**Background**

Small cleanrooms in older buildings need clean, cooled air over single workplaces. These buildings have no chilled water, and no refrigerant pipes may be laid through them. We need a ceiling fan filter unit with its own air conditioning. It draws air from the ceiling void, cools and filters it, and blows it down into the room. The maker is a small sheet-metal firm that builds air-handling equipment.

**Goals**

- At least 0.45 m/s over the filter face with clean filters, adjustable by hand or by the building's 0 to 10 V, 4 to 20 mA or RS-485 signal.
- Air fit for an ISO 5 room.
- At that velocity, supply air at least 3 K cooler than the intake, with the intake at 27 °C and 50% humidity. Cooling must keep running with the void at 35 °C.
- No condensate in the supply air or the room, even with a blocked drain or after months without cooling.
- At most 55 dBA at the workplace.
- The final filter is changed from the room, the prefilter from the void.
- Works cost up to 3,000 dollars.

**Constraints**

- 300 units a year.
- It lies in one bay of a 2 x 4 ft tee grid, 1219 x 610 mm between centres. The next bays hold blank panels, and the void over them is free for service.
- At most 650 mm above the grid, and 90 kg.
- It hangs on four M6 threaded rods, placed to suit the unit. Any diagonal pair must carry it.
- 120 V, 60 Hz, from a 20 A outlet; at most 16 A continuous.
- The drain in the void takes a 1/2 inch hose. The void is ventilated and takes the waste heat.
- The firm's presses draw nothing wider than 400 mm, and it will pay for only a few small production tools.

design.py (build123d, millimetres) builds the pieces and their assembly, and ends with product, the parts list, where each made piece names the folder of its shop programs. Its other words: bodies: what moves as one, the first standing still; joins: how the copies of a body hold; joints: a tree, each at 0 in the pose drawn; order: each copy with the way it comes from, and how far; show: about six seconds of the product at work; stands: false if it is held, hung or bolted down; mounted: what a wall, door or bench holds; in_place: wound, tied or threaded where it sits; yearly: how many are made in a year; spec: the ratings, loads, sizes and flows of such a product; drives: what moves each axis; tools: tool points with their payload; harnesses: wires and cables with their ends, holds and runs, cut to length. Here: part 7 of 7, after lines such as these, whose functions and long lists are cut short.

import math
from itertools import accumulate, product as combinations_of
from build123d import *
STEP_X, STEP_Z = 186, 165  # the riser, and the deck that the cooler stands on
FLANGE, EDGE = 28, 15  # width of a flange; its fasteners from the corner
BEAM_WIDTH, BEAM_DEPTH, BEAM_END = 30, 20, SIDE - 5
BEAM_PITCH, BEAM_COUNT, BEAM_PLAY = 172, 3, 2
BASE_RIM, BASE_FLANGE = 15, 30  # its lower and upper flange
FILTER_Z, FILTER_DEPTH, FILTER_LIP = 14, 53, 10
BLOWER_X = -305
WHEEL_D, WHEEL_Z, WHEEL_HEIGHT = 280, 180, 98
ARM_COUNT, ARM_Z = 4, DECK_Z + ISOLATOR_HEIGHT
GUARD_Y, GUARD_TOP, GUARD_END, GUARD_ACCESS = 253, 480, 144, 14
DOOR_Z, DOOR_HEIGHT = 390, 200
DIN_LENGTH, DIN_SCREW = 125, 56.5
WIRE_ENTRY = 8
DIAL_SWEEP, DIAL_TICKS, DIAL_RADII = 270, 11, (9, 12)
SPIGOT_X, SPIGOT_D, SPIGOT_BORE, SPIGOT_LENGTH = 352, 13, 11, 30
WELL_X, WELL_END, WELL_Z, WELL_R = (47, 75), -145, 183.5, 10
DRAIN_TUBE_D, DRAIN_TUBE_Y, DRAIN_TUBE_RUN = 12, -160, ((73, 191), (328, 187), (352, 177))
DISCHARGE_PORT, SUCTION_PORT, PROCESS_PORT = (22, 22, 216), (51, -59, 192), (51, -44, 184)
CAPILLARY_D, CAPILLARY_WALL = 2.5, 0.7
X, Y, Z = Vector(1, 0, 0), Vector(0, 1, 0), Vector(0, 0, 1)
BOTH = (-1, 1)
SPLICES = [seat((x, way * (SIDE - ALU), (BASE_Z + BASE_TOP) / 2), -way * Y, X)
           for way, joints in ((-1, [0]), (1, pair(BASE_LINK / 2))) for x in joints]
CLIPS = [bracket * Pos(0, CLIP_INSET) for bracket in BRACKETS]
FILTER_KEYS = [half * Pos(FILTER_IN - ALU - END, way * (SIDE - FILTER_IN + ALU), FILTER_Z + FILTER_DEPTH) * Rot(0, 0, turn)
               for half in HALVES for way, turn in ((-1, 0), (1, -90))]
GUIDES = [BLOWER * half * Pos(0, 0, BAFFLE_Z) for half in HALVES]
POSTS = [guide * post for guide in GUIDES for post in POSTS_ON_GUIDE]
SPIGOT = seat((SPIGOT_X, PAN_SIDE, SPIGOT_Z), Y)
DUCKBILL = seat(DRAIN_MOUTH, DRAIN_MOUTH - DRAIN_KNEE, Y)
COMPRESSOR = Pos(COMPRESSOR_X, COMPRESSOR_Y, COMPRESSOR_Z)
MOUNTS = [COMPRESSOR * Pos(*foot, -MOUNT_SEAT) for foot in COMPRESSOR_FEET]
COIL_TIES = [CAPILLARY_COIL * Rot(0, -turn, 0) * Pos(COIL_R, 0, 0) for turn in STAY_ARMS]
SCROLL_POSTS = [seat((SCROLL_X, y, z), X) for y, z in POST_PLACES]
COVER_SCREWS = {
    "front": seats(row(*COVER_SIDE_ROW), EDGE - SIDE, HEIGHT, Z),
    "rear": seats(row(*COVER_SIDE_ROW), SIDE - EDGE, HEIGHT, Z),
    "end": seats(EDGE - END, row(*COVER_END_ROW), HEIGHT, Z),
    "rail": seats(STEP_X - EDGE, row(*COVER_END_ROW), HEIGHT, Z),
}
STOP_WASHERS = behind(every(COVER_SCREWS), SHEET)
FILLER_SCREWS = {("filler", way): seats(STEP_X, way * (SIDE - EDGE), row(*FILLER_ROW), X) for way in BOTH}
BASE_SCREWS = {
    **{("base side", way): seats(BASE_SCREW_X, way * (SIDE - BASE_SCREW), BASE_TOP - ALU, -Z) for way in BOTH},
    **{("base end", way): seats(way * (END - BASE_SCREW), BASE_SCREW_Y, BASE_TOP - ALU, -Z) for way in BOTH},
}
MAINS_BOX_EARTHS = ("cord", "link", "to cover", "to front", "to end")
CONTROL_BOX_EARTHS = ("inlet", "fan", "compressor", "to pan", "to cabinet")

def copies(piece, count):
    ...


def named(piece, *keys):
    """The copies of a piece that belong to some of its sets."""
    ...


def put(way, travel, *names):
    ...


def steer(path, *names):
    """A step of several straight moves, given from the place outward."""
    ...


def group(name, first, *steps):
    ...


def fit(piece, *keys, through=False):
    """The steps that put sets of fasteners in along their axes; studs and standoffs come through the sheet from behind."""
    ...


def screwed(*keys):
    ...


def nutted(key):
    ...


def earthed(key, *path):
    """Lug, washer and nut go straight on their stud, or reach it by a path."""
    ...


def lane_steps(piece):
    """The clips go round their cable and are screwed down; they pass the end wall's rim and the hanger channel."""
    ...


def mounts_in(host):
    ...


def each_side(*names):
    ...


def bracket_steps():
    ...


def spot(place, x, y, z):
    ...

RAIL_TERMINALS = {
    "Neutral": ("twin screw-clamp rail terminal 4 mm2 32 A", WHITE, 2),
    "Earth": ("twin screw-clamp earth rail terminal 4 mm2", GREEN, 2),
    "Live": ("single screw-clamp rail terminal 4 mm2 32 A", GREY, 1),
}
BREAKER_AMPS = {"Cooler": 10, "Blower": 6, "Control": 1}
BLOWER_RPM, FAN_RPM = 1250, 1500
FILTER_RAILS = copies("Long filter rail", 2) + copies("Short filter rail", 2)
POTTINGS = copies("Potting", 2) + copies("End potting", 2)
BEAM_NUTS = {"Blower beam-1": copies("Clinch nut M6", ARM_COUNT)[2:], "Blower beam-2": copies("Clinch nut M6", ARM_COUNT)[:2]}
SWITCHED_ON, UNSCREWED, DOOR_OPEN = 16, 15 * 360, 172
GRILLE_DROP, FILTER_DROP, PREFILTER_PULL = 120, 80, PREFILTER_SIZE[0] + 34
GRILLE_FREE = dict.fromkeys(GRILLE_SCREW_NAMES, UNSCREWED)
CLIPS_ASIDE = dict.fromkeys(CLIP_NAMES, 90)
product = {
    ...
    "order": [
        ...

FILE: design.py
        group("control box", "Control box-1",
              *fit("Board standoff", "cooler", through=True), *fit("Earth stud", *CONTROL_BOX_EARTHS, through=True),
              *mounts_in("Control box"), put(Y, 90, "@cooler board"), *fit("Board screw", "cooler"),
              put(Y, 90, "Fan capacitor-1"), *screwed("fan capacitor"),
              steer([12 * Z, 70 * Y], "Run capacitor-1"), put(-Z, 15, "Capacitor nut-1"),
              put(-Y, 20, "Level probe-2"), *screwed("tray probe"), put(-X, 40, "Power inlet-1"), *earthed("inlet"),
              steer([15 * X, 70 * Y], "Signal socket-1"), put(-X, 20, "Socket nut-1")),
        group("shroud", "Shroud-1", put(-X, 30, "Orifice ring-1"), put(-X, 30, "Level probe-1"), *screwed("sump probe"),
              *mounts_in("Shroud")),
        group("fan assembly", "Bulkhead-1",
              put(X, 30, "Motor bracket-1", "Brace-1"), *fit("Clinch nut M4", "fan motor"), *mounts_in("Brace"),
              put(X, 150, "Fan motor-1", "Fan shaft-1"), *fit("Screw M4", "fan motor"),
              put(X, 80, "@shroud"), *screwed("brace"),
              put(X, 80, "Condenser fan-1"), *nutted("fan"),
              put(-X, 30, *copies("Scroll post", len(SCROLL_POSTS))), *fit("Screw M4", "post rear"), put(-X, 100, "Scroll-1"),
              put(-X, 80, "Evaporator wheel-1"), *nutted("wheel"),
              put(-X, 20, "Scroll plate-1"), *fit("Screw M4", "post front"), put(-X, 30, "Outlet duct-1"),
              put(-X, 30, "@control box"), *screwed("control box"),
              put(X, 15, "Bulkhead grommet-1", "Grommet-1", "Lead clip-1"), *screwed("lead clip"), *earthed("fan")),
        group("tray", "Drip tray-1", put(X, 30, "Drain tube-1"), put(Plane(DUCKBILL).z_dir, 20, "Duckbill-1")),
        group("cabinet", "Cabinet-1", *fit("Earth stud", "cabinet", through=True), *earthed("cabinet")),
        group("cooler", "Pan floor-1",
              *fit("Earth stud", "pan", through=True),
              put(Z, 40, "Pan wall-1"), put(Y, 20, "Drain spigot-1"), put(Z, 40, *copies("Compressor stud", len(MOUNTS))),
              put(Z, 40, "Coil stay-1"), put(-Z, 20, "Sill-1"), put(-Z, 25, "Sill seal-1"), *earthed("pan"),
              put(Z, 45, "@tray"), put(Z, 45, "Line seal-1"), put(Z, 45, "Capillary rest-1"),
              put(Z, 80, "@circuit"), put(Z, 45, *copies("Mount sleeve", len(MOUNTS))),
              put(Z, 45, *copies("Wide washer", len(MOUNTS))), *fit("Lock nut", "compressor"),
              *[{"put": [tie], "in_place": "tied"} for tie in copies("Coil tie", len(COIL_TIES))],
              steer([20 * Z, 50 * Y], "Frost sensor-1"), put(-X, 20, "Thermistor-1"), *screwed("thermistor"),
              *screwed("evaporator", "condenser"), put(X, 15, "Drain plug-1"),
              put(Z, 300, "@fan assembly"), *screwed(*each_side("bulkhead", "shroud")),
              *earthed("to pan"), *earthed("compressor"), put(-X, 15, "Split grommet-1"),
              put(-X, 150, "Control lid-1"), *screwed("control lid"),
              put(Z, 300, "@cabinet"), *screwed(*each_side("cabinet")), put(X, 18, *copies("Ear screw", 2)), *earthed("to cabinet"),
              put(-X, 30, "Front cover-1"), *screwed("front"),
              put(-X, 15, "Duct gasket-1"), put(Z, 20, "Cooler gasket-1"), put(-Y, 20, "Side gasket-1"), put(Y, 20, "Side gasket-2"),
              put(Y, 20, "Cooler bracket-1"), put(-Y, 20, "Cooler bracket-2"), *screwed(*each_side("cooler bracket"))),

        # Blower and its deck
        group("blower", "@motor mount",
              put(Z, 220, "Blower motor-1", "Blower shaft-1"), put(Y, 28, "Band bolt-1"), *fit("Lock nut", "band"),
              put(-Z, 140, "Inlet ring-1"), put(-Z, 120, "@wheel"), put(X, WHEEL_D / 2, "Set screw-1")),
        group("mains box", "Mains box-1",
              put(-X, 110, "Breaker bridge-1"), *fit("Earth stud", *MAINS_BOX_EARTHS, through=True), *mounts_in("Mains box"),
              put(-X, 110, "Top-hat rail-1", "Transformer-1"), *screwed("top-hat rail", "transformer"),
              put(Y, 18, *copies("Feed gland", 2), *copies("Signal gland", 2)),
              put(-Y, 18, *copies("Feed gland nut", 2), *copies("Signal gland nut", 2)),
              put(-Y, DIN_LENGTH, "End stop-2"),  # each device also snaps on and off from the front
              *[put(-Y, DIN_LENGTH, f"{load} breaker-1") for load in reversed(BREAKER_AMPS)],
              *[put(-Y, DIN_LENGTH, f"{use} terminal-1", f"{use} bar-1") for use in RAIL_TERMINALS],
              put(-Y, DIN_LENGTH, "End stop-1"), steer([2 * WIRE_ENTRY * Z, -60 * X], "Busbar-1", "Busbar cover-1"), *earthed("link")),
        group("scroll", "Baffle-1",
              put(Z, 20, *copies("Guide post", len(POSTS))), *fit("Rivet", "baffle"),
              put(Z, 140, *copies("Scroll guide", len(GUIDES))), *fit("Rivet", "guide"),
              put(-Z, 20, "Baffle lining-1")),
        *[group(f"beam {k}", beam, put(-Z, 25, *inserts)) for k, (beam, inserts) in enumerate(BEAM_NUTS.items(), 1)],
        group("deck", "Blower deck-1",
              put(Z, 20, "Fan guard-1"), *fit("Clinch nut M5", "ring"), put(-Z, 250, "@beam 1"), put(-Z, 250, "@beam 2"),
              put(Z, 20, "@mains box"), *fit("Rivet", "mains box"),
              put(-X, 30, "Wall lining-1"),
              put(-Z, 250, "@scroll"), *fit("Rivet", "post")),

        # Housing
        group("hanger channel", "Hanger channel-1", put(-Z, 25, *copies("Hanger boss", 2)), put(Z, 20, "Channel gasket-1")),
        group("front side", "Front side-1",
              *fit("Clinch nut M4", "front"), *fit("Clinch nut M5", ("filler", -1)), *fit("Channel stud", "front", through=True),
              *fit("Blind nut", ("base side", -1)), *fit("Earth stud", "front", through=True), *earthed("front"),
              put(-Y, 20, "Cable gland-1", "Hole plug-1"), put(Y, 20, "Gland nut-1"),
              put(-Z, 20, "@hanger channel"), *fit("Channel nut", "front")),
        group("rear side", "Rear side-1",
              *fit("Clinch nut M4", "rear"), *fit("Clinch nut M5", ("filler", 1)), *fit("Channel stud", "rear", through=True),
              *fit("Blind nut", ("base side", 1))),
        group("end wall", "End wall-1",
              *fit("Clinch nut M4", "end", "door"), *fit("Blind nut", ("base end", -1)),
              *fit("Earth stud", "end", through=True), *earthed("end"), put(X, 40, "Wall lining-2")),
        {"put": ["Step deck-1"]}, *fit("Blind nut", ("base end", 1)),
        steer([(-BEAM_WIDTH, 0, -40), -80 * Z], *copies("Deck beam", BEAM_COUNT)), put(Z, 18, *copies("Hanger nut", 2)),
        put(-Z, 120, *copies("Step lining", BEAM_COUNT)),
        put(-X, 40, "@deck"), *fit("Rivet", "partition"),
        put(-Y, 40, "@front side"),
        put(Y, 40, "@rear side"), steer([-60 * Z, 40 * Y], *named("Channel nut", "rear")),
        *fit("Rivet", *each_side("deck", "step", "low end")), *screwed("guard head"), *earthed("to front", -20 * Z, 25 * Y, -80 * X),
        put(-X, 40, "@end wall"), *fit("Rivet", *each_side("tall end"), "deck end"), *earthed("to end"),

        # Base
        put(-Z, 20, "Base gasket-1"), put(-Z, 20, "@knife frame"),
        put(-Z, 40, "Base half-1", "Tall end base-1", "Base link-1"),
        *[steer([-15 * Z, -way * across * BASE_RIM, -45 * Z], *named("Base washer", (name, way)))
          for name, across in (("base side", Y), ("base end", X)) for way in BOTH],
        *fit("Screw M4", *BASE_SCREWS),
        *[steer([Plane(place).z_dir * BASE_RIM, -60 * Z], f"Base splice-{k}") for k, place in enumerate(SPLICES, 1)],
        *bracket_steps(), *fit("Small rivet", "bracket"),
        put(-Z, 20, "Grid gasket-1"),

        # Blower and cooler go in from above
        put(Z, 25, *[copy for piece in ("Isolator foot", "Isolator", "Isolator head") for copy in copies(piece, ARM_COUNT)]),
        *[steer([130 * Z, FLANGE * X, 200 * Z], *names) for names in (["@blower"], named("Lock nut", "arm"))], *fit("Screw M5", "ring"),
        put(Z, 350, "@cooler"), *screwed("cooler foot"),
        group("divider", "Divider-1",
              put(X, 20, "Duct half-1"), put(-Z, 40, "Duct half-2"), *fit("Rivet", "duct"),
              {"put": ["Duct wrap-1"], "in_place": "wound"}),
        steer([(FLANGE + 2) * Y, 210 * Z], "@divider"), *screwed("divider"),
        *[steer([-50 * X, 180 * Z], plug) for plug in ("Feed plug-1", "Signal plug-1")],
        *lane_steps("Cable clip"), *lane_steps("Signal clip"),
        put(Z, 340, "Front filler-1", "Rear filler-1"), *fit("Filler screw", *FILLER_SCREWS),

        group("rail", "Rail-1", *fit("Clinch nut M4", "rail")),
        put(Z, 50, "@rail"), put(X, 18, *copies("Rail screw", 2)),

        # Cover and cord; the panel is wired in front of its opening, and closes the mains box last
        *earthed("to cover", 30 * Y, 35 * X, 100 * Z),
        put(Z, 20, "Cover gasket-1"), put(Z, 20, *copies("Stop washer", len(STOP_WASHERS))),
        group("cover", "Top cover-1", put(-Z, 20, "Cover earth stud-1", "Cover lining-1"), *earthed("cover")),
        put(Z, 40, "@cover"), *fit("Cover screw", *COVER_SCREWS),
        put(-Y, 50, "Mains cord-1", "Mains plug-1", "Plug contacts-1"), {"put": ["Cord tie-1"], "in_place": "tied"},
        *earthed("cord", -20 * X, 25 * Y, -100 * X),
        group("fan card", "Fan card-1", put(-X, 20, "Speed pot-1", "Speed spindle-1")),
        group("panel", "Control panel-1",
              *fit("Board standoff", "card", "display", through=True), *fit("Earth stud", "panel", through=True),
              put(-X, 45, "Main switch-1", "Switch rocker-1"),
              put(X, 30, "@fan card"), put(X, 30, "Display board-1"), *fit("Board screw", "card", "display"),
              put(-X, 20, "Speed knob-1"), *earthed("panel")),
        put(-X, 50, "@panel"), *screwed("panel"),

        # Filters
        put(-X, PREFILTER_PULL, "Prefilter-1"),
        {"group": "door", "steps": [{"put": ["Fixed leaf-1", "Door leaf-1"]}, put(-X, 20, "Prefilter door-1"), put(X, 20, "Door seal-1")]},
        put(-X, 20, "@door"), *fit("Small rivet", "hinge"), put(-X, 18, "Thumb screw-1"),
        group("HEPA filter", "HEPA pack-1",
              *[put(way, 30, rail) for way, rail in zip((-Y, Y, X, -X), FILTER_RAILS)],
              put(Z, 40, *copies("Corner key", len(FILTER_KEYS))),
              *[{"put": [resin], "in_place": "poured"} for resin in (*POTTINGS, "Gel seal-1")]),
        put(-Z, 80, "@HEPA filter"),
        put(-Z, 20, *copies("Filter clip", len(CLIPS))), put(-Z, 20, *copies("Wave washer", len(CLIPS))), *fit("Screw M5", "clip"),
        put(-Z, 20, "Grille-1"), *fit("Screw M4", "grille"),
    ],
    "show": [
        {"move": {"rocker": SWITCHED_ON}, "seconds": 0.3},
        {"move": {"speed knob": DIAL_SWEEP / 2, "blower": 300, "cooler fan": 360}, "seconds": 1},
        {"move": {"blower": 1800, "cooler fan": 2160}, "seconds": 2.6, "steady": True},
        {"move": {"rocker": 0, "blower": 1950, "cooler fan": 2340}, "seconds": 0.5},
        {"move": {"door screw": UNSCREWED, **GRILLE_FREE}, "seconds": 0.4},
        {"move": {"door": DOOR_OPEN, "grille": GRILLE_DROP}, "seconds": 0.7},
        {"move": CLIPS_ASIDE, "seconds": 0.3},
        {"move": {"prefilter": 450, "filter": FILTER_DROP}, "seconds": 1.1},
    ],
    # The HEPA pack's face of 0.52 m2 passes 840 m3/h (495 CFM) at 0.45 m/s, against about 170 Pa in both filters.
    # The blower's rim runs at up to 18 m/s, which gives about 340 Pa: some 730 CFM through clean filters, and over 900 CFM blowing free.
    # Its hard mounts put the lowest mode of motor and wheel at about 35 Hz, well over the 21 Hz of top speed and under the motor's hum.
    # The dished wheel wobbles at 138 Hz on its hub and 51 Hz with its shaft; its backward whirl would meet the speed at 2100 rpm.
    # The cooler draws 270 m3/h of that air through 2.4 m2 of fins, boiling at 5 C. From 27 C and 50% humidity it takes 1.76 kW:
    # 1.15 kW cool the supply by 4 K, and the rest condenses 0.9 l/h. Its condenser of 3.4 m2 sheds 2.3 kW at 23 K over the air when dry.
    # From air at 40 C it condenses at 43 to 46 bar; beyond that the pressure switch stops it, 4 bar under the design pressure.
    "spec": {
        "grams": 70000,
        "volts": 120,
        "watts": 1000,
        "rpm": BLOWER_RPM,
        "range_c": [0, 40],
        "flows": [
            # From the prefilter to the HEPA pack
            {"of": "air", "bar": 0.003, "in": [BLOWER_X, GUARD_Y - 10, DOOR_Z], "out": [STEP_X, 0, FILTER_Z + FILTER_DEPTH + 10]},
            # From the compressor through condenser, capillary and evaporator, and back
            {"of": "refrigerant R32", "bar": 31, "bore": CAPILLARY_D - 2 * CAPILLARY_WALL,
             "in": list(spot(COMPRESSOR, *DISCHARGE_PORT) + Z * 4), "out": list(spot(COMPRESSOR, *SUCTION_PORT) + Z * 4)},
            # Condensate, from the drip tray's well through the duckbill and the sump to the spigot
            {"of": "water", "bar": 0.003, "in": [sum(WELL_X) / 2, DRAIN_TUBE_Y, DRAIN_TUBE_RUN[0][1]],
             "out": list(spot(SPIGOT, 0, 0, SPIGOT_LENGTH / 2))},
        ],
        "loads": [
            # Its whole weight on two opposite hanging points
            {"on": "Hanger boss-1", "newtons": 420, "way": [0, 0, 1]},
            {"on": "Hanger nut-2", "newtons": 330, "way": [0, 0, 1]},
            {"in": "Condenser hairpin-1", "bar": 50},  # the design pressure for R32
        ],
        "mates": [
            ["Grid gasket-1", "FFU", [0, 0, 0], [0, 0, -1]],  # the rim is for the inch grid of 1219 x 610, not the metric one
            *[[point, "M6"] for point in copies("Hanger nut", 2) + copies("Hanger boss", 2)],
        ],
    },
}
